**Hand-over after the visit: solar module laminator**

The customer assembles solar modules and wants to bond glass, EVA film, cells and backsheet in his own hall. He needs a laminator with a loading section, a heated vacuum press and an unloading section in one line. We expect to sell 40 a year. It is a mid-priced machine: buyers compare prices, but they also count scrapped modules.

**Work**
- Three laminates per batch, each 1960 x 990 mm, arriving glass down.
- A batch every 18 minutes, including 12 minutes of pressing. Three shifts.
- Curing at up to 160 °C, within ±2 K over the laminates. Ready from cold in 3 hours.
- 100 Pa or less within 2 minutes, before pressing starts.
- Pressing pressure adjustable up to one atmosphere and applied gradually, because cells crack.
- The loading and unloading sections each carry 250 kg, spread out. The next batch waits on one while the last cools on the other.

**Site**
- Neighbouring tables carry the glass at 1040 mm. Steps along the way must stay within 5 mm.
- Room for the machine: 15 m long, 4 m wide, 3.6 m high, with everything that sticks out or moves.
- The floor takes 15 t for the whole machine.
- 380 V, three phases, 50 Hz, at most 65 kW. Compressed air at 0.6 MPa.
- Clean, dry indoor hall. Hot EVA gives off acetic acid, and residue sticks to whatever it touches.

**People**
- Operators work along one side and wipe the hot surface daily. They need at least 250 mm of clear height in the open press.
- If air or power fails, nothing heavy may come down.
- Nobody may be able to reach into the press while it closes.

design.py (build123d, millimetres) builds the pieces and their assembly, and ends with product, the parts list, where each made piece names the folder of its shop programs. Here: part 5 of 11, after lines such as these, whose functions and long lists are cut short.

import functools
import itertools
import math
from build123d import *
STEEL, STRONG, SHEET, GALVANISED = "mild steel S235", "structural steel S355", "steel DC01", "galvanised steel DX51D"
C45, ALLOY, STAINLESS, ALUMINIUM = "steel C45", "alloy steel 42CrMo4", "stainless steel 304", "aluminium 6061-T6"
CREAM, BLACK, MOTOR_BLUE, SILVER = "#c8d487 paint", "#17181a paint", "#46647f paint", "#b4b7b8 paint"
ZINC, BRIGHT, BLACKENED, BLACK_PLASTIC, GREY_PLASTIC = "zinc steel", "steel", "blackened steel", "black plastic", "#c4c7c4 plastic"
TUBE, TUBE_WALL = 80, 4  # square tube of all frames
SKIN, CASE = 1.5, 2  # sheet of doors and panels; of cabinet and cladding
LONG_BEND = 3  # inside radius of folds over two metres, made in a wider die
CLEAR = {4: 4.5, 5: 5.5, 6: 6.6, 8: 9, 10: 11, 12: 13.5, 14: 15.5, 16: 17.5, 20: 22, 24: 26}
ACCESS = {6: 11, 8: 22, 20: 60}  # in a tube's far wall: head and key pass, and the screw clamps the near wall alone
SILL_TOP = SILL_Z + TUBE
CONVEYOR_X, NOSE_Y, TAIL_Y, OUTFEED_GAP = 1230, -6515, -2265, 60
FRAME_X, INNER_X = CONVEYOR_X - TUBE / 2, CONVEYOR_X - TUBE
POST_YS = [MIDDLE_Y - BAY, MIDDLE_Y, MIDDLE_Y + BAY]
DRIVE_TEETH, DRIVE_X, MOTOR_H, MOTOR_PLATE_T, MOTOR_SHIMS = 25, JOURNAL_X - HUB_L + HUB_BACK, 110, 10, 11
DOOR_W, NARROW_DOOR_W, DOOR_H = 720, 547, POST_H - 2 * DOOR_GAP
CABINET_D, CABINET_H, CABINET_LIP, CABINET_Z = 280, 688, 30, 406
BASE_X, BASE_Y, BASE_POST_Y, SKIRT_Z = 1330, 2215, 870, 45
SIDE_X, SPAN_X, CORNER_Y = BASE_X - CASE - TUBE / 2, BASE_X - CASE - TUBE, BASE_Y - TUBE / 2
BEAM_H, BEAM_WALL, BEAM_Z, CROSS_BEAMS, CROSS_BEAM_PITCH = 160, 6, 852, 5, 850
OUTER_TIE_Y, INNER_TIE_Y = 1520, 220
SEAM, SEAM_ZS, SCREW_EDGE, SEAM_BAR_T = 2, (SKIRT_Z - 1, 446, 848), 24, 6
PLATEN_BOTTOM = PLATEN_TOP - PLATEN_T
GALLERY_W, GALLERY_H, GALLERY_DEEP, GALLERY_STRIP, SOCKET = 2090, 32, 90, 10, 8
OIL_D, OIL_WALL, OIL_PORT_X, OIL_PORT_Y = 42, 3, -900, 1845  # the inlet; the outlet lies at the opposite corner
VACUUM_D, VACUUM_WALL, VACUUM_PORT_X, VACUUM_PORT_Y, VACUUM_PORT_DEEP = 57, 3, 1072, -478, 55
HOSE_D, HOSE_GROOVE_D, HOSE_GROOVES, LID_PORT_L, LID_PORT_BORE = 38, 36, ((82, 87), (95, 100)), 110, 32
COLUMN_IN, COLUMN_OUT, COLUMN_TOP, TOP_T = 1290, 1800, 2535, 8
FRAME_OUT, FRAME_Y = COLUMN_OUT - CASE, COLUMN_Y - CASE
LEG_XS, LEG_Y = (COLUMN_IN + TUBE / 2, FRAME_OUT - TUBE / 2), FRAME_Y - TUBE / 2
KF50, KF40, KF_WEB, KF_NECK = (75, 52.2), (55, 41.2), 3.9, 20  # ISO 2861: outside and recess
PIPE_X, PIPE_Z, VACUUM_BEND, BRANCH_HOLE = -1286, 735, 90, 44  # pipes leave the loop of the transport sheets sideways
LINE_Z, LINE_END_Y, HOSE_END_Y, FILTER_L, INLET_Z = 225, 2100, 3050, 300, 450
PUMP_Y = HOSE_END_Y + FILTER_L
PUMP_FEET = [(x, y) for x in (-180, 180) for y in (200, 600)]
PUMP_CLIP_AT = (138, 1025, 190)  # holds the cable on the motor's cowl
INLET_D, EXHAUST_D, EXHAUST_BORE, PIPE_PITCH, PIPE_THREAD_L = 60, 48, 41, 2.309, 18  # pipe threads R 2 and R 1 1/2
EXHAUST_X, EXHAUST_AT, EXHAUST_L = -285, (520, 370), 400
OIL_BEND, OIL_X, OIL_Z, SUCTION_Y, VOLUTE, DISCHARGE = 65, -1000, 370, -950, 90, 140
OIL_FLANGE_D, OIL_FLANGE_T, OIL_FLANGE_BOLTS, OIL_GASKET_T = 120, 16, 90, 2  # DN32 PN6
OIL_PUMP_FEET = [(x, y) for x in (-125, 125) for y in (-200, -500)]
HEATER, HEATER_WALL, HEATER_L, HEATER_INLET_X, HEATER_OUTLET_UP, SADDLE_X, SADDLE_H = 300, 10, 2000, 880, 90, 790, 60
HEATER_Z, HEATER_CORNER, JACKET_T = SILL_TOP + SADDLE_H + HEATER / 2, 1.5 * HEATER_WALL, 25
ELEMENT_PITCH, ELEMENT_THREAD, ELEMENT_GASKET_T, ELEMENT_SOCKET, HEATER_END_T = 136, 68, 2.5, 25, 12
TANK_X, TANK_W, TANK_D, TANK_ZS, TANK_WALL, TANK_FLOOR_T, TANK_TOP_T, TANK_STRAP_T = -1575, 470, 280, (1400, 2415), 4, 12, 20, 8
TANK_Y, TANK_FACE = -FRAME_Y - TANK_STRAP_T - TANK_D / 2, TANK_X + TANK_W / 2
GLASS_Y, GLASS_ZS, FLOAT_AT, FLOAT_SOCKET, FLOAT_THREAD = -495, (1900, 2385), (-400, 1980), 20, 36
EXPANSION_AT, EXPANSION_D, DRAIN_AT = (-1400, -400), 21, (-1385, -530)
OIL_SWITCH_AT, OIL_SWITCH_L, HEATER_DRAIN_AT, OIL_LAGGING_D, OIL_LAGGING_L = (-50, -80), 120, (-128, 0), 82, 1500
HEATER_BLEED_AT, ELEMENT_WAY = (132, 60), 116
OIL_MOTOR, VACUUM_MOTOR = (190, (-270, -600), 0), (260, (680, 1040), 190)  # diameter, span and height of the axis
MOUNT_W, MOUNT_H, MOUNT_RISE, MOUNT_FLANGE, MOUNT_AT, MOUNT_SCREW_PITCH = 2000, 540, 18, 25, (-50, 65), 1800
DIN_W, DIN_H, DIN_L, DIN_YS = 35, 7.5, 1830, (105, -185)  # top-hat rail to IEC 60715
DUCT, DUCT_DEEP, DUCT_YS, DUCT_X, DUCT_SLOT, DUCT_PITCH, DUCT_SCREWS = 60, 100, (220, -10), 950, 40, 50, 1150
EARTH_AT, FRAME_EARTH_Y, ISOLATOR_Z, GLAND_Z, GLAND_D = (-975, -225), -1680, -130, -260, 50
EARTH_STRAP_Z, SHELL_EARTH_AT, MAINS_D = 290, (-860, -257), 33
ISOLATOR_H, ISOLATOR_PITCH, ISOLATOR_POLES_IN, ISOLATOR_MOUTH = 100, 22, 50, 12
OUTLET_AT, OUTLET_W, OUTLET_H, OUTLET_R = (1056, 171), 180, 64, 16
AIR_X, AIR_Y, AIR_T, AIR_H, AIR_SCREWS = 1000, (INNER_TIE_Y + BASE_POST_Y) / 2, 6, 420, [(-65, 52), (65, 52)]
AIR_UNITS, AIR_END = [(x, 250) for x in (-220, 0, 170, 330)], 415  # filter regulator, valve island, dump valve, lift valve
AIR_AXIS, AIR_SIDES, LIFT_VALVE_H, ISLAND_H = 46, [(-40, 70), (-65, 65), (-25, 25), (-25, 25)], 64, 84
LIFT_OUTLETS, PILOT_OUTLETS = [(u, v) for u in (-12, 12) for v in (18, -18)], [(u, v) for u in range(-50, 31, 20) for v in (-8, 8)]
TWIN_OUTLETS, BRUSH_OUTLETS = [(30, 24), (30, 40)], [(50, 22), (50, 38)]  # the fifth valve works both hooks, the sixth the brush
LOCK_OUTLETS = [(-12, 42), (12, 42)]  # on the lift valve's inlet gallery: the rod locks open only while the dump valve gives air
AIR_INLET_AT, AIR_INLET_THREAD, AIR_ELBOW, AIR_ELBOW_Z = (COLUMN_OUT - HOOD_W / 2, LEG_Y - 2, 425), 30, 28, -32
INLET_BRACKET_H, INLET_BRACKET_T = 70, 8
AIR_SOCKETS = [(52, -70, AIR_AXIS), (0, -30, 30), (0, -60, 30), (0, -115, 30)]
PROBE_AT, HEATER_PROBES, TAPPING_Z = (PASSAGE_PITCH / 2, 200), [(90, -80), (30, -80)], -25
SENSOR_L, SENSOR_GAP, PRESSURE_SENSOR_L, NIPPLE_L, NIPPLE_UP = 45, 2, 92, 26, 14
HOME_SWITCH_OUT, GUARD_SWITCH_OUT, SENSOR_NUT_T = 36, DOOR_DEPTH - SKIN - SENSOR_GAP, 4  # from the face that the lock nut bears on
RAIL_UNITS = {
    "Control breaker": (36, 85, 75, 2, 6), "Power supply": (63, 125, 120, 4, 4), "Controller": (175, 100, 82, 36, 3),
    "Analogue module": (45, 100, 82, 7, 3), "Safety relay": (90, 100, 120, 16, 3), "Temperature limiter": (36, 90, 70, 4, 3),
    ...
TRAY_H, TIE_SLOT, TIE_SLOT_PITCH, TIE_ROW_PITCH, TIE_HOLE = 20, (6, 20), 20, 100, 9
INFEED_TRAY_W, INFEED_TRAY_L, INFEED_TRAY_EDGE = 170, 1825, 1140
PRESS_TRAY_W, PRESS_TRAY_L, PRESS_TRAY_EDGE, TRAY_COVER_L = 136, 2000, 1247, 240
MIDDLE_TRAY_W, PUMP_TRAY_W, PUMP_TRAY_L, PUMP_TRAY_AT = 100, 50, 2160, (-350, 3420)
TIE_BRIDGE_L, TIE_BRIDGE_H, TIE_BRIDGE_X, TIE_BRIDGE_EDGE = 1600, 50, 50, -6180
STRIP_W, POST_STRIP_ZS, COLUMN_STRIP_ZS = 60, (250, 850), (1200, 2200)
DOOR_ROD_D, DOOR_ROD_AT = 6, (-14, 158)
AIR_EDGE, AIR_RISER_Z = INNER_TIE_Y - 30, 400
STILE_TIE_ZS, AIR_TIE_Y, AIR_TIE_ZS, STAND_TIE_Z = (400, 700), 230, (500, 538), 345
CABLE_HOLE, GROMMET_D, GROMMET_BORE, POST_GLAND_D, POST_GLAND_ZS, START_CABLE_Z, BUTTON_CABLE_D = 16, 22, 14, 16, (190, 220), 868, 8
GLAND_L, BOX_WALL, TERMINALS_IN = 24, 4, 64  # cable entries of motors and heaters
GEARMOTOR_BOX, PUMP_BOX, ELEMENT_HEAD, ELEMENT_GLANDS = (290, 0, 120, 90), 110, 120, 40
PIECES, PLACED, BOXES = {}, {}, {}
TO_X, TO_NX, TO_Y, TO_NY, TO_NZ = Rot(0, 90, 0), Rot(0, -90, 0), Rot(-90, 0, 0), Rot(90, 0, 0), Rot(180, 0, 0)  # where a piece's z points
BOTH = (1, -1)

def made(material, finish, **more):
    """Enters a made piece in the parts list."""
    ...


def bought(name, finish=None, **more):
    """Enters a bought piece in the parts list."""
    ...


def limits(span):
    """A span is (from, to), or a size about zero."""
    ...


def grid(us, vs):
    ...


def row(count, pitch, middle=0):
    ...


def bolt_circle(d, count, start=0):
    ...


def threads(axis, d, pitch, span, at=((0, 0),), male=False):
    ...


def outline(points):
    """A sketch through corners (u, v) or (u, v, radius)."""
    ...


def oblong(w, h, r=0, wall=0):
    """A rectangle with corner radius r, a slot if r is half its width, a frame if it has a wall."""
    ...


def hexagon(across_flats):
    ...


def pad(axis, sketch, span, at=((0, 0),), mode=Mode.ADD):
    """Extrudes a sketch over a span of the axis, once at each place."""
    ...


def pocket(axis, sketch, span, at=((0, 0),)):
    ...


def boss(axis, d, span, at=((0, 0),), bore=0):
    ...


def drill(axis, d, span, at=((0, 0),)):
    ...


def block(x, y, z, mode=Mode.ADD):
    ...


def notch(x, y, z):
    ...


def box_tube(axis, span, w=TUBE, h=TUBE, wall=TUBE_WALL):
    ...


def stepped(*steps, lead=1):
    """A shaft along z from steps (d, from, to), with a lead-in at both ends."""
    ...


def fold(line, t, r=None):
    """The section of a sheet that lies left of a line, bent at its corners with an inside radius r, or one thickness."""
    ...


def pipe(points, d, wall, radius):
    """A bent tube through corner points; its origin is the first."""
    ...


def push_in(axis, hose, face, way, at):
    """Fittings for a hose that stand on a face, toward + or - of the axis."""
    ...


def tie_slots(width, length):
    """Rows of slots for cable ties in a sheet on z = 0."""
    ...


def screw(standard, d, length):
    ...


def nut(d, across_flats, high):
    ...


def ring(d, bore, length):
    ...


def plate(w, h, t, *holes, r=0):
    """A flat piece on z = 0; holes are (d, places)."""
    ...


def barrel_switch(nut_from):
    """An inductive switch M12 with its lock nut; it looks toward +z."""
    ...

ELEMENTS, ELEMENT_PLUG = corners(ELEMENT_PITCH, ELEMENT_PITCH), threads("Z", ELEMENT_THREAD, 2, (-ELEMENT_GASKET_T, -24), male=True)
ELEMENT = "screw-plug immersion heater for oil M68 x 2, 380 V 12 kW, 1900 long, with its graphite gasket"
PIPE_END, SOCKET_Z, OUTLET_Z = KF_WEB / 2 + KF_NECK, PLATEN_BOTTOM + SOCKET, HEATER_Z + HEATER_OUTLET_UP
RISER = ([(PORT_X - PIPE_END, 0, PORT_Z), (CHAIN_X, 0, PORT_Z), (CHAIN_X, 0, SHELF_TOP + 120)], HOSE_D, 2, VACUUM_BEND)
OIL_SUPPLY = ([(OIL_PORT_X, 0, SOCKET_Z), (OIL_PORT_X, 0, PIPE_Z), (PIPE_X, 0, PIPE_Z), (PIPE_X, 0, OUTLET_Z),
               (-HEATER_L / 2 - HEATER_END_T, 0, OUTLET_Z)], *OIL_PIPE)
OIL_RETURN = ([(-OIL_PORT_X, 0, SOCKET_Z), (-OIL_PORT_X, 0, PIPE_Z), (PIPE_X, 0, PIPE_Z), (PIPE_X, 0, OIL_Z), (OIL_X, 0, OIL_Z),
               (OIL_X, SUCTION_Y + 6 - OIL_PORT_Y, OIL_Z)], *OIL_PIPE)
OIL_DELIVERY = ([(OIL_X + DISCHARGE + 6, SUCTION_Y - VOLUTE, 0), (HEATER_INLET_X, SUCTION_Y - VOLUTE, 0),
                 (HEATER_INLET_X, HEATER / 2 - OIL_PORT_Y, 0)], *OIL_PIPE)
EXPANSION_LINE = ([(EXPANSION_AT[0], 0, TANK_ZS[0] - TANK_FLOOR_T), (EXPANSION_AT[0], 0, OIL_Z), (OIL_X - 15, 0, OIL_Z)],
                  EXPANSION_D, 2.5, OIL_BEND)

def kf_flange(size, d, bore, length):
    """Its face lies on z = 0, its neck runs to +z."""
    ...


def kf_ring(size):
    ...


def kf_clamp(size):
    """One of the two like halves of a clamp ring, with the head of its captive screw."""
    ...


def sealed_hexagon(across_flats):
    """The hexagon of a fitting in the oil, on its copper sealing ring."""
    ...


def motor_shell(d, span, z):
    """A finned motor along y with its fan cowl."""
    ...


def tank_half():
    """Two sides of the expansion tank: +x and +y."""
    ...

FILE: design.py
@made(STAINLESS, "stainless steel")
def make_header_branch():
    with BuildPart() as p:
        boss("Z", VACUUM_D, (14, PLATEN_BOTTOM + SOCKET - PIPE_Z), bore=VACUUM_D - 2 * VACUUM_WALL)
        drill("X", VACUUM_D + 0.1, 2 * VACUUM_D)
    return p.part


@made(STAINLESS, "stainless steel")
def make_vacuum_riser():
    with BuildPart() as p:
        pipe(*RISER)
    return p.part


@made(STAINLESS, "stainless steel")
def make_line_flange():
    # KF50
    return kf_flange(KF50, VACUUM_D, VACUUM_D - 7, KF_NECK)


@made(STAINLESS, "stainless steel")
def make_riser_flange():
    # KF40
    return kf_flange(KF40, HOSE_D, HOSE_D - 4, KF_NECK)


@bought("KF50 centring ring with FKM O-ring", "black rubber", material="rubber FKM", grams=20)
def make_line_ring():
    return kf_ring(KF50)


@bought("KF40 centring ring with FKM O-ring", "black rubber", material="rubber FKM", grams=15)
def make_riser_ring():
    return kf_ring(KF40)


@bought("KF50 two-screw clamp ring", "aluminium", grams=75)
def make_line_clamp():
    return kf_clamp(KF50)


@bought("KF40 two-screw clamp ring", "aluminium", grams=55)
def make_riser_clamp():
    return kf_clamp(KF40)


@bought("corrugated stainless hose KF50 x 1000", "stainless steel", grams=1500)
def make_pump_hose():
    # Drawn smooth
    with BuildPart() as p:
        run, rise = HOSE_END_Y - LINE_END_Y - 2 * PIPE_END, INLET_Z - LINE_Z
        pipe([(0, 0, 0), (0, 200, 0), (0, run - 200, rise), (0, run, rise)], VACUUM_D + 6, 6, 650)
        for end in (Pos(0, -KF_NECK, 0) * TO_Y, Pos(0, run + KF_NECK, rise) * TO_NY):
            add(end * make_line_flange())
    return p.part


@bought("in-line vacuum filter 220, from KF50 to R 2, paper cartridge", BLACK, grams=5500,
    threads=threads("Z", INLET_D, PIPE_PITCH, (FILTER_L / 2, FILTER_L / 2 + PIPE_THREAD_L), male=True))
def make_vacuum_filter():
    with BuildPart() as p:
        boss("Z", 220, FILTER_L - 90)
        fillet(p.edges().filter_by(GeomType.CIRCLE), 20)
        boss("Z", 232, (40, 52))
        boss("Z", INLET_D, (0, FILTER_L / 2 + PIPE_THREAD_L))
        pad("Z", hexagon(70), (FILTER_L / 2 - 20, FILTER_L / 2))
        drill("Z", 196, FILTER_L - 100)
        add(Pos(0, 0, (KF_WEB - FILTER_L) / 2) * kf_flange(KF50, VACUUM_D, VACUUM_D - 7, 45))
        drill("Z", VACUUM_D - 7, 2 * FILTER_L)
    return p.part


@bought("rotary vane vacuum pump 70 L/s, 380 V 5.5 kW, air cooled, with oil mist separator", "#5d6670 paint", grams=190000,
    threads=[*threads("Y", INLET_D, PIPE_PITCH, (0, PIPE_THREAD_L), [(0, INLET_Z - SILL_TOP)]),
        *threads("X", EXHAUST_D, PIPE_PITCH, (EXHAUST_X, EXHAUST_X + PIPE_THREAD_L), [EXHAUST_AT])])
def make_vacuum_pump():
    # The origin lies under the inlet's mouth
    with BuildPart() as p:
        inlet = INLET_Z - SILL_TOP
        pad("Z", oblong(420, 70, 8), (0, 16), [(0, y) for _, y in PUMP_FEET[:2]])
        pad("Y", oblong(290, 380, 50), (70, 640), [(0, 204)])
        pad("Y", oblong(150, 300, 30), (90, 620), [(-190, 300)])
        pad("Z", hexagon(46), (440, 468), [(-190, 200)])  # oil filler
        pad("X", hexagon(41), (-275, -260), [(350, 230)])  # sight glass
        drill("X", 30, (-275, -272), [(350, 230)])
        pad("X", hexagon(24), (-277, -260), [(160, 200)])  # drain plug
        boss("X", EXHAUST_D + 22, (EXHAUST_X, -260), [EXHAUST_AT])
        drill("X", EXHAUST_D, (EXHAUST_X, EXHAUST_X + PIPE_THREAD_L), [EXHAUST_AT])
        drill("X", EXHAUST_BORE, (EXHAUST_X, -200), [EXHAUST_AT])
        boss("Y", 250, (640, 680), [(0, 190)])
        motor_shell(*VACUUM_MOTOR)
        boss("Y", 64, (493, 507), [(0, 420)], bore=36)  # lifting eye
        boss("Z", 18, tuple(row(2, 12, PUMP_CLIP_AT[2])), [PUMP_CLIP_AT[:2]], bore=10)
        boss("Y", INLET_D + 22, (0, 72), [(0, inlet)])
        drill("Y", INLET_D, (0, PIPE_THREAD_L), [(0, inlet)])
        drill("Y", VACUUM_D - 7, (0, 120), [(0, inlet)])
        drill("Z", CLEAR[12], (0, 16), PUMP_FEET)
    return p.part


@bought("galvanised barrel nipple R 1 1/2 x 400", ZINC, material=STEEL,
    threads=threads("Z", EXHAUST_D, PIPE_PITCH, (PIPE_THREAD_L, 0), male=True))
def make_exhaust_pipe():
    # Leads the fumes out through the back panel to the works' duct
    return ring(EXHAUST_D, EXHAUST_BORE, EXHAUST_L)


@made(STEEL, CREAM)
def make_pump_bearer():
    with BuildPart() as p:
        box_tube("Y", tuple(OUTFEED_GAP - y - PUMP_Y for y in (POST_YS[2] - TUBE / 2, POST_YS[1] + TUBE / 2)), wall=BEAM_WALL)
        drill("Z", 12, (0, TUBE), [(0, y) for _, y in PUMP_FEET[:2]])
    return p.part


@bought("ISO4017 M12x25")
def make_pump_bolt():
    return screw("ISO4017", 12, 25)


@made(STEEL, SILVER)
def make_heater_shell():
    with BuildPart() as p:
        box_tube("X", HEATER_L, HEATER, HEATER, HEATER_WALL)
        drill("Y", OIL_D - 2 * OIL_WALL, (0, HEATER), [(HEATER_INLET_X, OIL_Z - HEATER_Z)])
    return p.part


@made(STEEL, SILVER)
def make_heater_end():
    return plate(HEATER, HEATER, HEATER_END_T, (OIL_D - 2 * OIL_WALL, [(HEATER_OUTLET_UP, 0)]),
        (12, [*HEATER_PROBES, OIL_SWITCH_AT, HEATER_BLEED_AT]), (16, [HEATER_DRAIN_AT]), r=HEATER_CORNER)


@made(STEEL, SILVER)
def make_heater_head():
    return plate(HEATER, HEATER, HEATER_END_T, (ELEMENT_THREAD + 2, ELEMENTS), r=HEATER_CORNER)


@made(STEEL, SILVER, threads=threads("Z", ELEMENT_THREAD, 2, (ELEMENT_SOCKET, 0)))
def make_element_socket():
    return ring(90, ELEMENT_THREAD, ELEMENT_SOCKET)


@made(STEEL, SILVER)
def make_heater_saddle():
    with BuildPart() as p:
        box_tube("Y", (OIL_PORT_Y - BASE_Y, OIL_PORT_Y - OUTER_TIE_Y + TUBE / 2), SADDLE_H, SADDLE_H)
        bolts = [(0, OIL_PORT_Y - y) for y in (CORNER_Y, OUTER_TIE_Y)]
        drill("Z", CLEAR[8] + 3, (-SADDLE_H, 0), bolts)
        drill("Z", ACCESS[8], (0, SADDLE_H), bolts)
    return p.part


@bought("flange bolt DIN 6921 M8 x 16", ZINC, material=C45, threads=threads("Z", 8, 1.25, (0, -16), male=True))
def make_saddle_bolt():
    return screw("DIN6921", 8, 16)


@bought("laced mineral wool jacket 25, foil faced", "aluminium", material="felt", grams=6000)
def make_heater_jacket():
    with BuildPart() as p:
        pad("X", oblong(HEATER + 2 * JACKET_T, HEATER + 2 * JACKET_T, HEATER_CORNER + JACKET_T, JACKET_T), 2 * SADDLE_X - SADDLE_H)
    return p.part


@bought(ELEMENT, "stainless steel", grams=8000, threads=ELEMENT_PLUG)
def make_heating_element():
    with BuildPart() as p:
        pad("Z", hexagon(90), (0, 20))
        boss("Z", 86, (-ELEMENT_GASKET_T, 0))
        boss("Z", ELEMENT_THREAD, (-24, 50))
        boss("Z", 80, (50, ELEMENT_HEAD))
        board, glands = ELEMENT_HEAD + GLAND_L - TERMINALS_IN, [(0, y) for y in limits(ELEMENT_GLANDS)]
        drill("Z", 80 - 2 * BOX_WALL, (board, ELEMENT_HEAD - BOX_WALL))
        boss("Z", 32, (ELEMENT_HEAD, ELEMENT_HEAD + GLAND_L), glands)
        drill("Z", 17, (board, ELEMENT_HEAD + GLAND_L), glands)
        boss("Z", 12, (-1900, 0), bolt_circle(48, 6))
        boss("Z", 62, (-1900, -1888), bore=34)
    return p.part


@bought(f"{ELEMENT}, one gland blanked", "stainless steel", grams=8000, threads=ELEMENT_PLUG)
def make_end_heating_element():
    # The lower of each pair, where the cable ends
    with BuildPart() as p:
        add(make_heating_element())
        boss("Z", 20, (ELEMENT_HEAD, ELEMENT_HEAD + GLAND_L + 3), [(0, ELEMENT_GLANDS / 2)])
    return p.part


@made(STEEL, CREAM)
def make_oil_pump_plate():
    with BuildPart() as p:
        block(300, (-OUTER_TIE_Y - SUCTION_Y, -BASE_POST_Y - SUCTION_Y), (0, MOTOR_PLATE_T))
        drill("Z", 12, (0, MOTOR_PLATE_T), OIL_PUMP_FEET)
    return p.part


OIL_BOLTS = bolt_circle(OIL_FLANGE_BOLTS, 4, 45)
DISCHARGE_BOLTS = [(u - VOLUTE, v) for u, v in OIL_BOLTS]
OIL_PUMP_THREADS = [*threads("Y", 12, 1.75, (0, -OIL_FLANGE_T), OIL_BOLTS),
    *threads("X", 12, 1.75, (DISCHARGE, DISCHARGE - OIL_FLANGE_T), DISCHARGE_BOLTS)]


@bought("hot oil pump DN32, 10 m3/h at 2 bar, 380 V 2.2 kW, air cooled", MOTOR_BLUE, grams=62000, threads=OIL_PUMP_THREADS)
def make_oil_pump():
    # The origin is the middle of the suction flange
    with BuildPart() as p:
        floor = SILL_TOP + MOTOR_PLATE_T - OIL_Z
        block(290, (-530, -170), (floor, floor + 16))
        block(110, (-500, -200), (floor, 0))
        boss("Y", OIL_FLANGE_D, (-OIL_FLANGE_T, 0))
        boss("Y", 56, (-VOLUTE, 0))
        boss("Y", 180, (-VOLUTE - 35, 35 - VOLUTE))
        boss("Y", 120, (-270, -VOLUTE))
        motor_shell(*OIL_MOTOR)
        boss("X", 56, (0, DISCHARGE), [(-VOLUTE, 0)])
        boss("X", OIL_FLANGE_D, (DISCHARGE - OIL_FLANGE_T, DISCHARGE), [(-VOLUTE, 0)])
        drill("Y", 150, (-VOLUTE - 22, 22 - VOLUTE))
        drill("Z", CLEAR[12], (floor, floor + 16), OIL_PUMP_FEET)
        drill("Y", 36, (-VOLUTE, 0))
        drill("X", 36, (0, DISCHARGE), [(-VOLUTE, 0)])
        drill("Y", 12, (-OIL_FLANGE_T, 0), OIL_BOLTS)
        drill("X", 12, (DISCHARGE - OIL_FLANGE_T, DISCHARGE), DISCHARGE_BOLTS)
    return p.part


@bought("graphite flange gasket EN 1514-1 FF, DN32 PN6 x 2", "#303030 plastic", material="graphite")
def make_oil_gasket():
    with BuildPart() as p:
        add(ring(OIL_FLANGE_D, 37, OIL_GASKET_T))
        drill("Z", CLEAR[12], (0, OIL_GASKET_T), OIL_BOLTS)
    return p.part


@made(STEEL, SILVER)
def make_oil_flange():
    # DN32 PN6
    with BuildPart() as p:
        add(ring(OIL_FLANGE_D, OIL_D + 0.4, OIL_FLANGE_T))
        drill("Z", CLEAR[12], (0, OIL_FLANGE_T), OIL_BOLTS)
    return p.part


@bought("ISO4017 M12x35")
def make_oil_flange_bolt():
    return screw("ISO4017", 12, 35)


@made(STEEL, SILVER)
def make_oil_supply_pipe():
    with BuildPart() as p:
        pipe(*OIL_SUPPLY)
    return p.part


@made(STEEL, SILVER)
def make_oil_return_pipe():
    with BuildPart() as p:
        pipe(*OIL_RETURN)
        drill("X", EXPANSION_D + 0.4, (OIL_X + OIL_PORT_X - OIL_D, OIL_X + OIL_PORT_X), [(EXPANSION_AT[1] - OIL_PORT_Y, OIL_Z - SOCKET_Z)])
    return p.part


@made(STEEL, SILVER)
def make_oil_delivery_pipe():
    with BuildPart() as p:
        pipe(*OIL_DELIVERY)
    return p.part


@made(STEEL, BLACK)
def make_expansion_pipe():
    with BuildPart() as p:
        pipe(*EXPANSION_LINE)
    return p.part


@bought("mineral wool pipe section 21 x 35, black faced", "black rubber", material="felt", grams=300)
def make_pipe_lagging():
    return ring(90, EXPANSION_D, 440)


@bought("slit mineral wool pipe section 42 x 20, foil faced", "aluminium", material="felt", grams=700)
def make_oil_pipe_lagging():
    return ring(OIL_LAGGING_D, OIL_D, OIL_LAGGING_L)


@bought("pressure switch 0.5 bar with gauge, on a cooling neck M12 x 1.5 with copper sealing ring, 24 V", "stainless steel", grams=380,
    threads=threads("Z", 12, 1.5, (0, -10), male=True))
def make_oil_pressure_switch():
    # The heaters are held off until the pump delivers
    with BuildPart() as p:
        stepped((12, -10, 0), (14, 0, 60), (34, 60, OIL_SWITCH_L))
        sealed_hexagon(19)
        for z in row(4, 10, 34):
            boss("Z", 28, (z, z + 2))
        boss("Y", 50, (0, 34), [(0, 90)])
        drill("Z", 4, (-10, 60))
    return p.part


@made(STEEL, CREAM)
def make_tank_front():
    with BuildPart() as p:
        tank_half()
    return p.part


@made(STEEL, "#55573a paint")
def make_tank_back():
    with BuildPart() as p:
        tank_half()
        drill("X", 10, (0, TANK_W), [(GLASS_Y - TANK_Y, z - TANK_ZS[0]) for z in GLASS_ZS])
        drill("X", 40, (0, TANK_W), [(FLOAT_AT[0] - TANK_Y, FLOAT_AT[1] - TANK_ZS[0])])
    return p.part


@made(STEEL, CREAM)
def make_tank_floor():
    return plate(TANK_W, TANK_D, TANK_FLOOR_T, (16, [(x - TANK_X, y - TANK_Y) for x, y in (EXPANSION_AT, DRAIN_AT)]), r=4)


@made(STEEL, "#39454c paint")
def make_tank_top():
    return plate(TANK_W, TANK_D, TANK_TOP_T, (36, [(120, 0)]), r=4)


@bought("filler breather cap M36 x 1.5", ZINC, grams=200, threads=threads("Z", 36, 1.5, (0, -16), male=True))
def make_tank_breather():
    with BuildPart() as p:
        stepped((36, -16, 0), (46, 0, 14), (90, 14, 40))
    return p.part


@made(STEEL, CREAM)
def make_tank_eye():
    with BuildPart() as p:
        boss("Y", 104, 12, bore=72)
        notch(104, 12, (-52, 0))
    return p.part


@made(STEEL, CREAM)
def make_tank_strap():
    return plate(FRAME_OUT - COLUMN_IN, 100, TANK_STRAP_T, (CLEAR[12], [(u, 30) for u in limits(LEG_XS[1] - LEG_XS[0])]), r=5)


@bought("ISO4017 M12x20")
def make_tank_bolt():
    return screw("ISO4017", 12, 20)


@bought("tubular oil level gauge, 485 between its hollow bolts, with FKM face seals", "#eef0e2 plastic", grams=600)
def make_level_glass():
    with BuildPart() as p:
        length = GLASS_ZS[1] - GLASS_ZS[0]
        boss("Z", 18, (0, length), [(26, 0)])
        pad("X", oblong(30, 34, 4), (0, 40), [(0, 0), (0, length)])
        drill("X", 10.2, (0, 40), [(0, 0), (0, length)])
    return p.part


@bought("hollow bolt M10 x 1 x 48 with bonded seal", ZINC, grams=30, threads=threads("Z", 10, 1, (-30, -48), male=True))
def make_level_glass_bolt():
    with BuildPart() as p:
        add(screw("ISO4017", 10, 48))
        drill("Z", 5, (-48, -8))
    return p.part


@made(STEEL, "#1f5a1c paint", threads=threads("Z", FLOAT_THREAD, 1.5, (FLOAT_SOCKET, 0)))
def make_float_socket():
    return ring(120, FLOAT_THREAD, FLOAT_SOCKET)


@bought("side-mounted float switch for hot oil, with gasket, 24 V", "#1f5a1c paint", grams=1200,
    threads=threads("Z", 36, 1.5, (0, -18), male=True))
def make_level_switch():
    with BuildPart() as p:
        stepped((30, -180, -18), (36, -18, 0), (84, 0, 30), (64, 30, 145), (30, 145, 160), lead=3)
    return p.part


@bought("drain ball valve DN10 on a long nipple M16 x 1.5, with copper sealing ring", BLACK, grams=700,
    threads=threads("Z", 16, 1.5, (0, -12), male=True))
def make_drain_valve():
    with BuildPart() as p:
        stepped((16, -12, 0), (22, 0, 150), (46, 150, 230), (18, 230, 250))
        sealed_hexagon(24)
        boss("X", 12, (0, 36), [(0, 190)])
        block((32, 36), 18, (180, 270))
    return p.part


@bought("needle bleed valve M12 x 1.5 for oil at 250 C, with hose nipple and copper sealing ring", "stainless steel", grams=45,
    threads=threads("Z", 12, 1.5, (0, -10), male=True))
def make_bleed_valve():
    # Lets the air out of the top of the platen or the heater as the tank fills them
    with BuildPart() as p:
        stepped((12, -10, 0), (10, 0, 20), (7, 20, 32))
        sealed_hexagon(17)
        pad("Z", hexagon(11), (13, 19))
        drill("Z", 4, (-10, 6))
        drill("Z", 3, (10, 32))
    return p.part


# ---------------------------------------------------------------- Electrics, air units and sensors

MOUNT_SCREWS = grid(row(2, MOUNT_SCREW_PITCH, -MOUNT_AT[0]), limits(MOUNT_H - MOUNT_FLANGE))
RAIL_SCREW_XS, UPRIGHT_DUCTS = row(3, 800), [(s * DUCT_X, sum(DUCT_YS) / 2) for s in BOTH]
RAIL_SCREWS = grid(RAIL_SCREW_XS, DIN_YS) + grid(limits(DUCT_SCREWS), DUCT_YS) + UPRIGHT_DUCTS
POST_GLANDS = [(-FRAME_X, POST_GLAND_ZS[0]), *grid([FRAME_X], POST_GLAND_ZS)]
ISOLATOR_THREAD, PROBE_THREAD = threads("Z", 30, 1.5, (0, -16), male=True), threads("Z", 12, 1.5, (0, -10), male=True)
PALE_PLASTIC, DARK_PLASTIC = "#e4e5e0 plastic", "#3b3f44 plastic"


def terminal_depth(deep):
    return min(round(0.75 * deep) - 16, DUCT_DEEP - 20)


def toggle(w, front):
    boss("X", 18, w - 8, [(0, front - 3)])
    pad("X", outline([(-2, front), (4, front), (13, front + 11, 1.5), (8, front + 14, 1.5)]), w - 4)


def dial(w, front):
    boss("Z", 24, (front, front + 4), [(0, -12)])
    pad("Z", oblong(6, 22, 3), (front, front + 13), [(0, -12)])


def readout(w, front):
    pocket("Z", oblong(w - 12, 14, 1), (front - 1, front), [(0, 17)])


def armature(w, front):
    pocket("Z", oblong(w / 2, 14, 1, 2), (front - 4, front))


def status_lamps(w, front):
    boss("Z", 3, (front, front + 1), grid(row(w // 14, 10), limits(44)))


def bridge_channel(w, front):
    notch(w - 4, 5, (front - 6, front))


def rail_unit(name, *on_front, fins=0):
    """A unit clipped on the rail, with a terminal for each pole on top and underneath; z = 0 is the mounting plate."""
    w, h, deep, poles, wire = RAIL_UNITS[name]
    step = round(0.75 * deep)
    half = [(h / 2, 2), (h / 2, step), (h / 2 - 16, step), (h / 2 - 16, deep)]
    with BuildPart() as p:
        pad("X", outline([*half, *((-y, z) for y, z in half[::-1])]), w)
        notch(w, DIN_W - 1, (0, DIN_H))
        notch(w, DIN_W + 0.1, (DIN_H - 1.05, DIN_H))
        for s in BOTH:
            drill("Y", wire, (s * h / 2, s * (h / 2 - 12)), [(x, terminal_depth(deep)) for x in row(poles, w / poles)])
        drill("Z", wire, (step - 5, step), grid(row(poles, w / poles), limits(h - 16)))
        for feature in on_front:
            feature(w, deep)
        if fins:
            pocket("Y", oblong(w / fins - 3, step - 50), h, [(x, step / 2 - 10) for x in row(fins, (w - 3) / fins)])
    return p.part


def air_unit_foot():
    pad("Z", oblong(150, 84, 4), (0, 4), [(0, 20)])
    drill("Z", CLEAR[6], (0, 4), AIR_SCREWS)


def wiring_duct(length, screws):
    with BuildPart() as p:
        pad("X", oblong(DUCT, DUCT_DEEP, 0, 1), length, [(0, DUCT_DEEP / 2)])
        pocket("Y", oblong(DUCT_SLOT, DUCT_DEEP - 10), DUCT, [(x, DUCT_DEEP / 2) for x in row(length // DUCT_PITCH, DUCT_PITCH)])
        drill("Z", CLEAR[5], (0, 1), [(x, 0) for x in screws])
        drill("Z", 12, (1, DUCT_DEEP), [(x, 0) for x in screws])
    return p.part


@made(GALVANISED, ZINC)
def make_mounting_plate():
    with BuildPart() as p:
        edge, bend, under = MOUNT_H / 2, MOUNT_H / 2 - MOUNT_FLANGE - CASE, MOUNT_RISE - CASE
        pad("X", fold([(-edge, 0), (-bend, 0), (-bend, under), (bend, under), (bend, 0), (edge, 0)], CASE), MOUNT_W)
        drill("Z", CLEAR[5], (0, CASE), MOUNT_SCREWS)
        drill("Z", 4, (under, MOUNT_RISE), RAIL_SCREWS)
    return p.part


@bought("top-hat rail 35 x 7.5 x 1830", ZINC, material=STEEL)
def make_top_hat_rail():
    with BuildPart() as p:
        half = [(13.5, 0), (13.5, DIN_H - 1), (DIN_W / 2, DIN_H - 1), (DIN_W / 2, DIN_H), (12.5, DIN_H), (12.5, 1)]
        pad("X", outline([*half, *((-y, z) for y, z in half[::-1])]), DIN_L)
        drill("Z", CLEAR[5], (0, 1), [(x, 0) for x in RAIL_SCREW_XS])
    return p.part


@bought("slotted wiring duct 60 x 100 x 1960 with lid", "#8d9294 plastic", material="PVC")
def make_wiring_duct():
    return wiring_duct(2 * DUCT_X + DUCT, limits(DUCT_SCREWS))


@bought("slotted wiring duct 60 x 100 x 170 with lid", "#8d9294 plastic", material="PVC")
def make_upright_duct():
    return wiring_duct(DUCT_YS[0] - DUCT_YS[1] - DUCT, [0])


@bought("TAPPING 4.8x9.5")
def make_mounting_screw():
    return screw("TAPPING", 4.8, 9.5)


@bought("earthing weld stud M8 x 20 with flange 20", "copper", material=STEEL, threads=threads("Z", 8, 1.25, (20, 2), male=True))
def make_earth_stud():
    with BuildPart() as p:
        stepped((20, 0, 2), (8, 2, 20), lead=0.5)
    return p.part


@bought("ISO4032 M8")
def make_earth_nut():
    return nut(8, 13, 6.8)


@bought("ISO4762 M6x10", ZINC)
def make_earth_screw():
    return screw("ISO4762", 6, 10)


@bought("circuit breaker, two poles, 6 A", PALE_PLASTIC, grams=230)
def make_control_breaker():
    return rail_unit("Control breaker", toggle)


@bought("power supply 220 V to 24 V 6.5 A", "aluminium", grams=1000)
def make_power_supply():
    return rail_unit("Power supply", readout)


@bought("PLC 24 V 12 W, 36 inputs, 24 outputs, two ports RS-485", DARK_PLASTIC, grams=550)
def make_controller():
    return rail_unit("Controller", status_lamps)


@bought("PLC module 24 V, two thermocouples, two inputs 4 to 20 mA, one output 0 to 10 V", DARK_PLASTIC, grams=190)
def make_analogue_module():
    return rail_unit("Analogue module", status_lamps)


@bought("safety relay 24 V for stop buttons, guards, light curtains and scanners, two channels, monitored reset", "#e5c11c plastic",
    grams=400)
def make_safety_relay():
    return rail_unit("Safety relay", status_lamps)


@bought("safety temperature limiter 24 V, 200 C, reset by hand", PALE_PLASTIC, grams=180)
def make_temperature_limiter():
    return rail_unit("Temperature limiter", readout, dial)


@bought("circuit breaker, three poles, 10 A", PALE_PLASTIC, grams=350)
def make_drive_breaker():
    return rail_unit("Drive breaker", toggle)


@bought("contactor 12 A, coil 24 V, with a mirror contact", GREY_PLASTIC, grams=480)
def make_drive_contactor():
    return rail_unit("Drive contactor", armature)


@bought("motor starter 9 to 14 A with contactor and auxiliary contact, coil 24 V", GREY_PLASTIC, grams=800)
def make_vacuum_pump_starter():
    return rail_unit("Vacuum pump starter", readout, dial)


@bought("motor starter 4 to 6.3 A with contactor and auxiliary contact, coil 24 V", GREY_PLASTIC, grams=800)
def make_oil_pump_starter():
    return rail_unit("Oil pump starter", readout, dial)


@bought("contactor 95 A, coil 24 V, with an auxiliary contact", GREY_PLASTIC, grams=1600)
def make_heater_contactor():
    return rail_unit("Heater contactor", armature)


@bought("circuit breaker, three poles, 50 A", PALE_PLASTIC, grams=380)
def make_heater_breaker():
    return rail_unit("Heater breaker", toggle)


@bought("distribution block for three phases, neutral and earth, 125 A, for 50 mm2", GREY_PLASTIC, grams=600)
def make_supply_terminals():
    return rail_unit("Supply terminals")


@bought("terminal strip, 119 terminals of 2.5 mm2, with plug-in bridges for the common nets", GREY_PLASTIC, grams=900)
def make_control_terminals():
    return rail_unit("Control terminals", bridge_channel)


@bought("frequency inverter 380 V 0.75 kW", DARK_PLASTIC, grams=1100)
def make_inverter():
    return rail_unit("Inverter", readout, dial, fins=6)


@bought("three-phase solid-state relay 75 A on its heat sink, input 24 V", BLACK, grams=1900)
def make_solid_state_relay():
    return rail_unit("Solid state relay", fins=10)


@bought("terminal strip, 8 terminals of 6 mm2, the two for earth bridged", GREY_PLASTIC, grams=140)
def make_load_terminals():
    return rail_unit("Load terminals", bridge_channel)


@bought("terminal strip, 6 terminals of 2.5 mm2, bridged in pairs", GREY_PLASTIC, grams=60)
def make_fan_terminals():
    return rail_unit("Fan terminals", bridge_channel)


@bought("lockable isolator handle, red", "#b81622 plastic", grams=120, threads=ISOLATOR_THREAD)
def make_isolator_handle():
    with BuildPart() as p:
        pad("Z", oblong(88, 88, 8), (0, 8))
        boss("Z", 70, (8, 20))
        pad("Z", oblong(18, 66, 9), (20, 40))
        boss("Z", 30, (-16, 0))
    return p.part


@bought("main switch with overcurrent release, three poles, 100 A", GREY_PLASTIC, grams=450, threads=threads("Z", 30, 1.5, (0, -16)))
def make_isolator():
    with BuildPart() as p:
        block(70, ISOLATOR_H, (-75, 0))
        drill("Z", 30, (-16, 0))
        for s in BOTH:
            pocket("Y", oblong(14, ISOLATOR_MOUTH), (s * 35, s * ISOLATOR_H / 2),
                [(x, (ISOLATOR_MOUTH - CRIMP_H) / 2 - ISOLATOR_POLES_IN) for x in row(3, ISOLATOR_PITCH)])
    return p.part


@bought("cable gland M50 x 1.5 for cable 33", BLACK_PLASTIC, grams=110, threads=threads("Z", GLAND_D, 1.5, (0, -14), male=True))
def make_supply_gland():
    with BuildPart() as p:
        stepped((GLAND_D, -14, 0), (58, 0, 42), lead=2)
        pad("Z", hexagon(60), (0, 8))
        drill("Z", MAINS_D, (-14, 42))
    return p.part


@bought("gland lock nut M50 x 1.5", BLACK_PLASTIC, grams=10, threads=threads("Z", GLAND_D, 1.5, (0, 7)))
def make_gland_nut():
    return nut(GLAND_D, 60, 7)


@bought(f"open grommet {OUTLET_W} x {OUTLET_H}", "black rubber", material="rubber EPDM")
def make_outlet_grommet():
    with BuildPart() as p:
        pad("Z", oblong(OUTLET_W + 6, OUTLET_H + 6, OUTLET_R + 3, 8), (-CASE - 2, 2))
        pocket("Z", oblong(OUTLET_W + 8, OUTLET_H + 8, OUTLET_R + 4, 4), (-CASE, 0))
    return p.part


@bought("cable gland M16 x 1.5 for cable 8", BLACK_PLASTIC, grams=8, threads=threads("Z", POST_GLAND_D, 1.5, (0, -8), male=True))
def make_post_gland():
    with BuildPart() as p:
        stepped((POST_GLAND_D, -8, 0), (18, 0, 18))
        pad("Z", hexagon(19), (0, 4))
        drill("Z", BUTTON_CABLE_D, (-8, 18))
    return p.part


def grommet(wall, bore):
    with BuildPart() as p:
        stepped((GROMMET_D + 4, -2, 0), (GROMMET_D, 0, wall), (GROMMET_D + 1.2, wall, wall + 1.5), lead=0.6)
        drill("Z", bore, (-2, wall + 1.5))
    return p.part


@bought("push-in grommet for a hole of 22 in a wall of 4", "black rubber", material="rubber EPDM")
def make_rail_grommet():
    return grommet(TUBE_WALL, GROMMET_BORE)

@bought("push-in grommet for a hole of 22 in a wall of 6", "black rubber", material="rubber EPDM")
def make_air_hose_grommet():
    return grommet(SEAM_BAR_T, CABLE_HOLE)


def cable_tray(width, length):
    with BuildPart() as p:
        pad("Y", fold([(-width / 2, TRAY_H), (-width / 2, 0), (width / 2, 0), (width / 2, TRAY_H)], CASE, LONG_BEND), length)
        tie_slots(width - 16, length)
    return p.part


def tie_strip(zs):
    """Stands on edge on a post, and carries the cables that rise beside it."""
    with BuildPart() as p:
        block(STRIP_W, zs[1] - zs[0], (0, CASE))
        tie_slots(STRIP_W, zs[1] - zs[0])
    return p.part


@made(SHEET, CREAM)
def make_infeed_cable_tray():
    return cable_tray(INFEED_TRAY_W, INFEED_TRAY_L)


@made(SHEET, CREAM)
def make_press_cable_tray():
    return cable_tray(PRESS_TRAY_W, PRESS_TRAY_L)


@made(SHEET, CREAM)
def make_cross_cable_tray():
    return cable_tray(TUBE, 2 * SPAN_X)


@made(SHEET, CREAM)
def make_middle_cable_tray():
    # The cross tray between the columns, which carries the hoses too
    return cable_tray(MIDDLE_TRAY_W, 2 * SPAN_X)


@made(SHEET, CREAM)
def make_pump_cable_tray():
    return cable_tray(PUMP_TRAY_W, PUMP_TRAY_L)


@made(SHEET, CREAM)
def make_tray_cover():
    # Keeps the cross chains off the cables
    return plate(PRESS_TRAY_W, TRAY_COVER_L, CASE)


@made(SHEET, CREAM)
def make_tie_bridge():
    # Takes the pull of the cables under their terminals
    with BuildPart() as p:
        half, foot = INFEED_TRAY_W / 2, CASE - TIE_BRIDGE_H
        pad("Y", fold([(half, foot), (half, CASE), (-half, CASE), (-half, foot)], CASE), TIE_BRIDGE_L)
        tie_slots(INFEED_TRAY_W - 16, TIE_BRIDGE_L)
    return p.part


@made(SHEET, CREAM)
def make_post_tie_strip():
    return tie_strip(POST_STRIP_ZS)


@made(SHEET, CREAM)
def make_column_tie_strip():
    return tie_strip(COLUMN_STRIP_ZS)


@made(STEEL, CREAM)
def make_door_tie_rod():
    return ring(DOOR_ROD_D, 0, DOOR_W - 2 * SKIN)


@bought("inductive safety switch M12 x 1, 24 V, with lead and lock nut", "#e5c11c plastic", grams=30,
    threads=threads("Z", 12, 1, (-SENSOR_L, 0), male=True))
def make_guard_switch():
    return barrel_switch(-GUARD_SWITCH_OUT)


@made(STEEL, CREAM)
def make_air_panel():
    with BuildPart() as p:
        block((AIR_EDGE - AIR_Y, AIR_END), (0, AIR_H), (0, AIR_T))
        drill("Z", 6, (0, AIR_T), [(x + u, y + v) for x, y in AIR_UNITS for u, v in AIR_SCREWS])
        pocket("Z", oblong(400, 100, 50), (0, AIR_T), [(0, 100)])
        pocket("Z", oblong(20, 8, 4), (0, AIR_T), [(AIR_TIE_Y - AIR_Y, z - SILL_TOP - 19) for z in AIR_TIE_ZS])
        pocket("Z", oblong(8, 20, 4), (0, AIR_T), [(AIR_EDGE + 20 - AIR_Y, AIR_RISER_Z - SILL_TOP)])
    return p.part


@made(STEEL, CREAM, threads=threads("Z", AIR_INLET_THREAD, 1.5, (0, -INLET_BRACKET_T)))
def make_air_inlet_bracket():
    # Stands out from the near column's leg, behind the service hood
    with BuildPart() as p:
        half, leg = INLET_BRACKET_H / 2, FRAME_OUT - TUBE - AIR_INLET_AT[0]
        pad("Z", outline([(leg, -half), (leg, half), (-half, half, 20), (-half, -half, 20)]), (-INLET_BRACKET_T, 0))
        drill("Z", AIR_INLET_THREAD, (-INLET_BRACKET_T, 0))
    return p.part


@bought("bulkhead elbow M30 x 1.5 for hose 16, with a coupling plug DN 7.2", "brass", grams=240,
    threads=threads("Z", AIR_INLET_THREAD, 1.5, (-INLET_BRACKET_T, 10), male=True))
def make_air_inlet():
    # The plug has the European profile 7.2
    with BuildPart() as p:
        half = AIR_ELBOW / 2
        stepped((AIR_INLET_THREAD, AIR_ELBOW_Z + half, 10), (12, 10, 27), (9.5, 27, 30), (12, 30, 33), (10, 33, 38))
        pad("Z", hexagon(36), (AIR_ELBOW_Z + half, -INLET_BRACKET_T))
        block(AIR_ELBOW, AIR_ELBOW, (AIR_ELBOW_Z - half, AIR_ELBOW_Z + half))
        push_in("X", 16, -half, -1, [(0, AIR_ELBOW_Z)])
        drill("X", 8, (-half, 6), [(0, AIR_ELBOW_Z)])
        drill("Z", 7.2, (AIR_ELBOW_Z, 38))
    return p.part


@bought("air filter regulator G1/2 with gauge, lockable shut-off and pressure switch", "aluminium", grams=1100)
def make_filter_regulator():
    with BuildPart() as p:
        air_unit_foot()
        block(AIR_SIDES[0], 56, (4, 84))
        boss("Y", 58, (-150, 0), [(0, AIR_AXIS)])
        boss("Y", 48, (0, 90), [(0, AIR_AXIS)])
        boss("Z", 44, (84, 108))
        x, y, z = AIR_SOCKETS[0]
        boss("Y", 26, (y, 0), [(x, z)])
        for face, way in zip(AIR_SIDES[0], (-1, 1)):
            push_in("X", 16, face, way, [(0, AIR_AXIS)])
    return p.part


@bought("safety dump valve G1/2, two 3/2 valves in series with spool monitoring, 24 V 2 x 3 W", "#e5c11c paint", grams=1400)
def make_dump_valve():
    # Vents lift valve and rod locks whenever the lid is not to move
    with BuildPart() as p:
        air_unit_foot()
        block(AIR_SIDES[2], -2 * AIR_SOCKETS[2][1], (4, 84))
        pad("Y", oblong(22, 30, 3), (0, 100), [(u, 24) for u in limits(26)])
        boss("Y", 30, (-130, 0), [(0, 66)])
        for face, way in zip(AIR_SIDES[2], (-1, 1)):
            push_in("X", 16, face, way, [(0, AIR_AXIS)])
    return p.part


@bought("solenoid valve 5/3 G1/2, centre vented, 24 V 5 W, with twin outlets and a reducer to 0.25 MPa for lowering", "aluminium",
    grams=950)
def make_lift_valve():
    # At rest it vents the pilots, so that the check valves shut. Lowering puts 0.68 MPa under the pistons, and no hose sees over 0.6
    with BuildPart() as p:
        air_unit_foot()
        block(AIR_SIDES[3], 110, (4, LIFT_VALVE_H))
        pad("Z", oblong(30, -2 * AIR_SOCKETS[3][1], 3), (6, 50))
        push_in("X", 16, AIR_SIDES[3][0], -1, [(0, AIR_AXIS)])
        boss("X", 22, (-60, 0), [(v, AIR_AXIS) for v in limits(64)])
        boss("X", 34, (0, 75), [(0, AIR_AXIS)])  # the reducer's knob
        push_in("Z", 12, LIFT_VALVE_H, 1, LIFT_OUTLETS)
        push_in("Z", 6, LIFT_VALVE_H + 8, 1, LOCK_OUTLETS)
        pad("Z", hexagon(14), (LIFT_VALVE_H, LIFT_VALVE_H + 8), LOCK_OUTLETS)
    return p.part


@bought("valve island, six solenoid valves 5/2 G1/8, 24 V 3 W each", "aluminium", grams=1000)
def make_valve_island():
    with BuildPart() as p:
        air_unit_foot()
        block(AIR_SIDES[1], -2 * AIR_SOCKETS[1][1], (4, 58))
        pad("Z", oblong(18, 100, 2), (58, ISLAND_H), [(u, 15) for u, _ in (PILOT_OUTLETS + BRUSH_OUTLETS)[::2]])
        push_in("Z", 6, ISLAND_H, 1, PILOT_OUTLETS + TWIN_OUTLETS)
        push_in("Y", 6, AIR_SOCKETS[1][1], -1, BRUSH_OUTLETS)
        for face, way in zip(AIR_SIDES[1], (-1, 1)):
            push_in("X", 16, face, way, [(0, AIR_AXIS)])
    return p.part


@bought("ISO4762 M6x10")
def make_air_unit_screw():
    return screw("ISO4762", 6, 10)


@bought("pressure sensor 0 to 100 kPa absolute, 24 V, on a tee M12 x 1.5 with a nipple for hose 6", "stainless steel", grams=150,
    threads=PROBE_THREAD)
def make_pressure_sensor():
    with BuildPart() as p:
        stepped((12, -10, 0), (18, 0, 26), (24, 26, 80), (12, 80, PRESSURE_SENSOR_L))
        boss("X", 10, (0, NIPPLE_L), [(0, NIPPLE_UP)])
        drill("X", 3, (0, NIPPLE_L), [(0, NIPPLE_UP)])
        drill("Z", 4, (-10, 24))
    return p.part


@bought("screw-in thermocouple K, M12 x 1.5, with copper sealing ring", "stainless steel", grams=60, threads=PROBE_THREAD)
def make_thermocouple():
    # Platen, oil, and the limiter's own
    with BuildPart() as p:
        stepped((6, -45, -10), (12, -10, 0), (10, 0, SENSOR_L))
        sealed_hexagon(17)
    return p.part


# ---------------------------------------------------------------- Wiring

HARNESSES, TAKEN = [], set()
TOP, BOTTOM, STRIP = 1, -1, "Control terminals-1"
PLUG_LENGTHS = {"ferrule": 5, "screw": 2, "ring": 11, "M8": 30, "M12": 40, "pluggable": 10}
CORNER_REACH, SLACK = 80, 1.005  # a cable starts to bend this far before a corner of its way, and is cut this much longer
HOLE_REACH, TIE_GAP = 28, 0.5
CRIMP_H = 8  # of the largest ferrules; the screw presses them to the back of their terminal
THROUGH_STEEL = {"reach": HOLE_REACH, "cover": "sleeve"}  # keeps a cable from chafing in drilled holes
# Cables and hoses: kind and diameter
HEATER_CABLE, DRIVE_CABLE, MAINS_CABLE = ("4x10 silicone cable", 16.6), ("4x1.5 screened cable", 8.5), ("5x50 cable", MAINS_D)
VACUUM_PUMP_CABLE, OIL_PUMP_CABLE, FAN_CABLE = ("4x2.5 cable", 9.6), ("4x1.5 silicone cable", 8), ("3x0.75 cable", 5.7)
DOOR_CABLE, BUTTON_CABLE, SCREEN_CABLE = ("16x0.5 cable", 10.1), ("2x1 grey cable", BUTTON_CABLE_D), ("4x0.5 screened cable", 6.2)
ANALOGUE_CABLE, PROBE_CABLE = ("2x0.34 screened cable", 5.1), ("2x0.22 screened PTFE thermocouple cable, type K", 4.6)
SETPOINT_CABLE = ("3x0.34 screened cable", 5.3)
CONTROL_CABLES = {cores: (f"{cores}x0.5 cable", d) for cores, d in ((2, 5), (3, 5.2), (4, 5.5), (5, 6.2), (7, 6.8))}
HOSES = {d: (f"PU hose {d}x{bore}", d) for d, bore in ((6, 4), (12, 8), (16, 11))}
WIRE_DS = {0.5: 1.7, 0.75: 2.3, 1.5: 3, 2.5: 3.7, 6: 4.8, 10: 6.1, 16: 7.3, 25: 8.7, 35: 10.1, 50: 11.6}
PHASE_COLOURS, MAINS_COLOURS = ("brown", "black", "grey", "green-yellow"), ("brown", "blue", "green-yellow")
PROBE_COLOURS, DATA_COLOURS = ("green", "white"), ("violet", "white")  # type K to IEC 60584-3; RS-485
CORE_COLOURS = ("brown", "blue", "black", "white", "grey", "pink", *10 * ["black"])
# M8 and M12 to IEC 60947-5-2: the pins of the supply, those of the signals in turn, and each pin's core
SUPPLY_PINS, SIGNAL_PINS = {"+24V": "1", "S+": "1", "0V": "3", "S-": "3"}, "425678"
PIN_COLOURS = dict(zip("12345678", ("brown", "white", "blue", "black", "grey", "pink", "violet", "orange")))
# Lanes, from the outer edge of the trays and the tie bridge; power lies outside, signals inside
LANES = {"Heaters": 22, "Pumps": 47, "Drives": 64, "Valves and lamps": 81, "Outfeed signals": 97, "Press signals": 112,
    "Heater signals": 126, "Operator's controls": 142, "Gauge hoses": 156, "Back stop button": 145, "Brush hoses": 124}
TRAY_TIE_YS = (-5770, -5170, -4570, -3840, -3140, -2440, -1950, -1450, -1050, -450, 150, 750, 1350, 1950)
DOOR_KEYS = ("heat_key_on heat_key_off", "pump_key_on pump_key_off", "feed_key reset", "lid_key_up lid_key_down",
    "upper_key_pump upper_key_vent", "lower_key_pump lower_key_vent")
# The nets on each unit's terminals, on top and underneath; cables from the machine add theirs under the lower rail.
# Terminals of one net on a strip are joined by its plug-in bridges
NETS = {name: {TOP: top.split(), BOTTOM: bottom.split()} for name, top, bottom in (
    ("Supply terminals-1", *2 * ["PE L1 L2 L3 PE N L1 L2 L3 PE PE"]),
    ("Heater contactor-1", "heat_coil +24V L1 L2 L3", "0V heat_live H1 H2 H3"),
    ("Heater breaker-1", "H1 H2 H3", "HA1 HA2 HA3"), ("Solid state relay-1", "PE heat_A 0V HA1 HA2 HA3", ""),
    ("Heater breaker-2", "H1 H2 H3", "HB1 HB2 HB3"), ("Solid state relay-2", "PE heat_B 0V HB1 HB2 HB3", ""),
    ("Vacuum pump starter-1", "vacuum_run +24V L1 L2 L3", "0V vacuum_live VU VV VW"),
    ("Oil pump starter-1", "oil_run +24V L1 L2 L3", "0V oil_live OU OV OW"), ("Load terminals-1", "", ""),
    ("Drive breaker-1", "L1 L2 L3", "D1 D2 D3"), ("Drive contactor-1", "safe_24V test D1 D2 D3", "0V first_dead K1 K2 K3"),
    ("Drive contactor-2", "safe_B first_dead K1 K2 K3", "0V drives_dead E1 E2 E3"),
    *((f"Inverter-{k}", "drive_A drive_B E1 E2 E3 PE", "") for k in (1, 2, 3)),
    ("Control breaker-1", "L1 N", "CL CN"), ("Control breaker-2", "L2 N", "FL FN"), ("Power supply-1", "+24V 0V", "CL CN PE"),
    ("Fan terminals-1", *2 * ["FL FL FN FN PE PE"]),
    ("Safety relay-1", "+24V 0V safe_24V safe_B reset drives_dead side_1 side_2 rear_1 rear_2 rear_3 rear_4 lid_go dump_A dump_B air_dumped",
        "test stop_1 stop_2 stop_3 stop_4 guard_1 guard_2 curtain_1 curtain_2 curtain_3 curtain_4 S+ S- guard_3 guard_4"),
    ("Controller-1", f"start {' '.join(DOOR_KEYS).replace(' reset', '')} infeed_eye outfeed_eye lid_shut lid_open lid_top home "
        "oil_level oil_pressure air_pressure safe_24V overheat near_hook far_hook vacuum_live oil_live heat_live",
        "drive_A drive_B +24V 0V safe_24V lid_go lid_up lid_down valve_1 valve_2 valve_3 valve_4 hooks brush_up beacon amber green red "
        "vacuum_run oil_run heat_on heat_A heat_B screen_A screen_B"),
    ("Analogue module-1", "+24V 0V", "platen+ platen- upper_mbar lower_mbar oil+ oil- vent_set"),
    ("Temperature limiter-1", "+24V 0V heat_on heat_coil", "limit+ limit- overheat"),
    (STRIP, "", ""))}


def coordinates(v):
    return [round(c, 3) + 0.0 for c in v]


def spot(copy, *at):
    """A point of a copy, from the piece's own coordinates."""
    return (PLACED[copy] * Pos(*at)).position


def on_lower_rail(copy):
    return PLACED[copy].position.Z < CABINET_Z


def eased(corner_points, reach):
    """The cut length of a cable that is led round corner points, and then the points that it passes."""
    legs = [b - a for a, b in zip(corner_points, corner_points[1:])]
    room = [leg.length / (2 if 0 < k < len(legs) - 1 else 1) for k, leg in enumerate(legs)]
    way, length = corner_points[:1], sum(leg.length for leg in legs)
    for corner, a, b, *rooms in zip(corner_points[1:], legs, legs[1:], room, room[1:]):
        half, tangent = max(math.radians(a.get_angle(b)) / 2, 1e-6), min(reach, *rooms)
        back, on = a.normalized() * -tangent, b.normalized() * tangent
        way += [corner + back, corner + (back + on) / (2 + 2 * math.cos(half)), corner + on]
        length -= 2 * tangent * (1 - half / math.tan(half))
    points = []
    for a, b in zip(way, [*way[1:], corner_points[-1]]):
        steps = math.ceil(((b - a).length - 5) / 100)
        points += [coordinates(a + (b - a) * (k / steps)) for k in range(steps)]
    return [math.ceil(SLACK * length), *points[1:]] if legs[1:] else [round(1.001 * length, 1)]
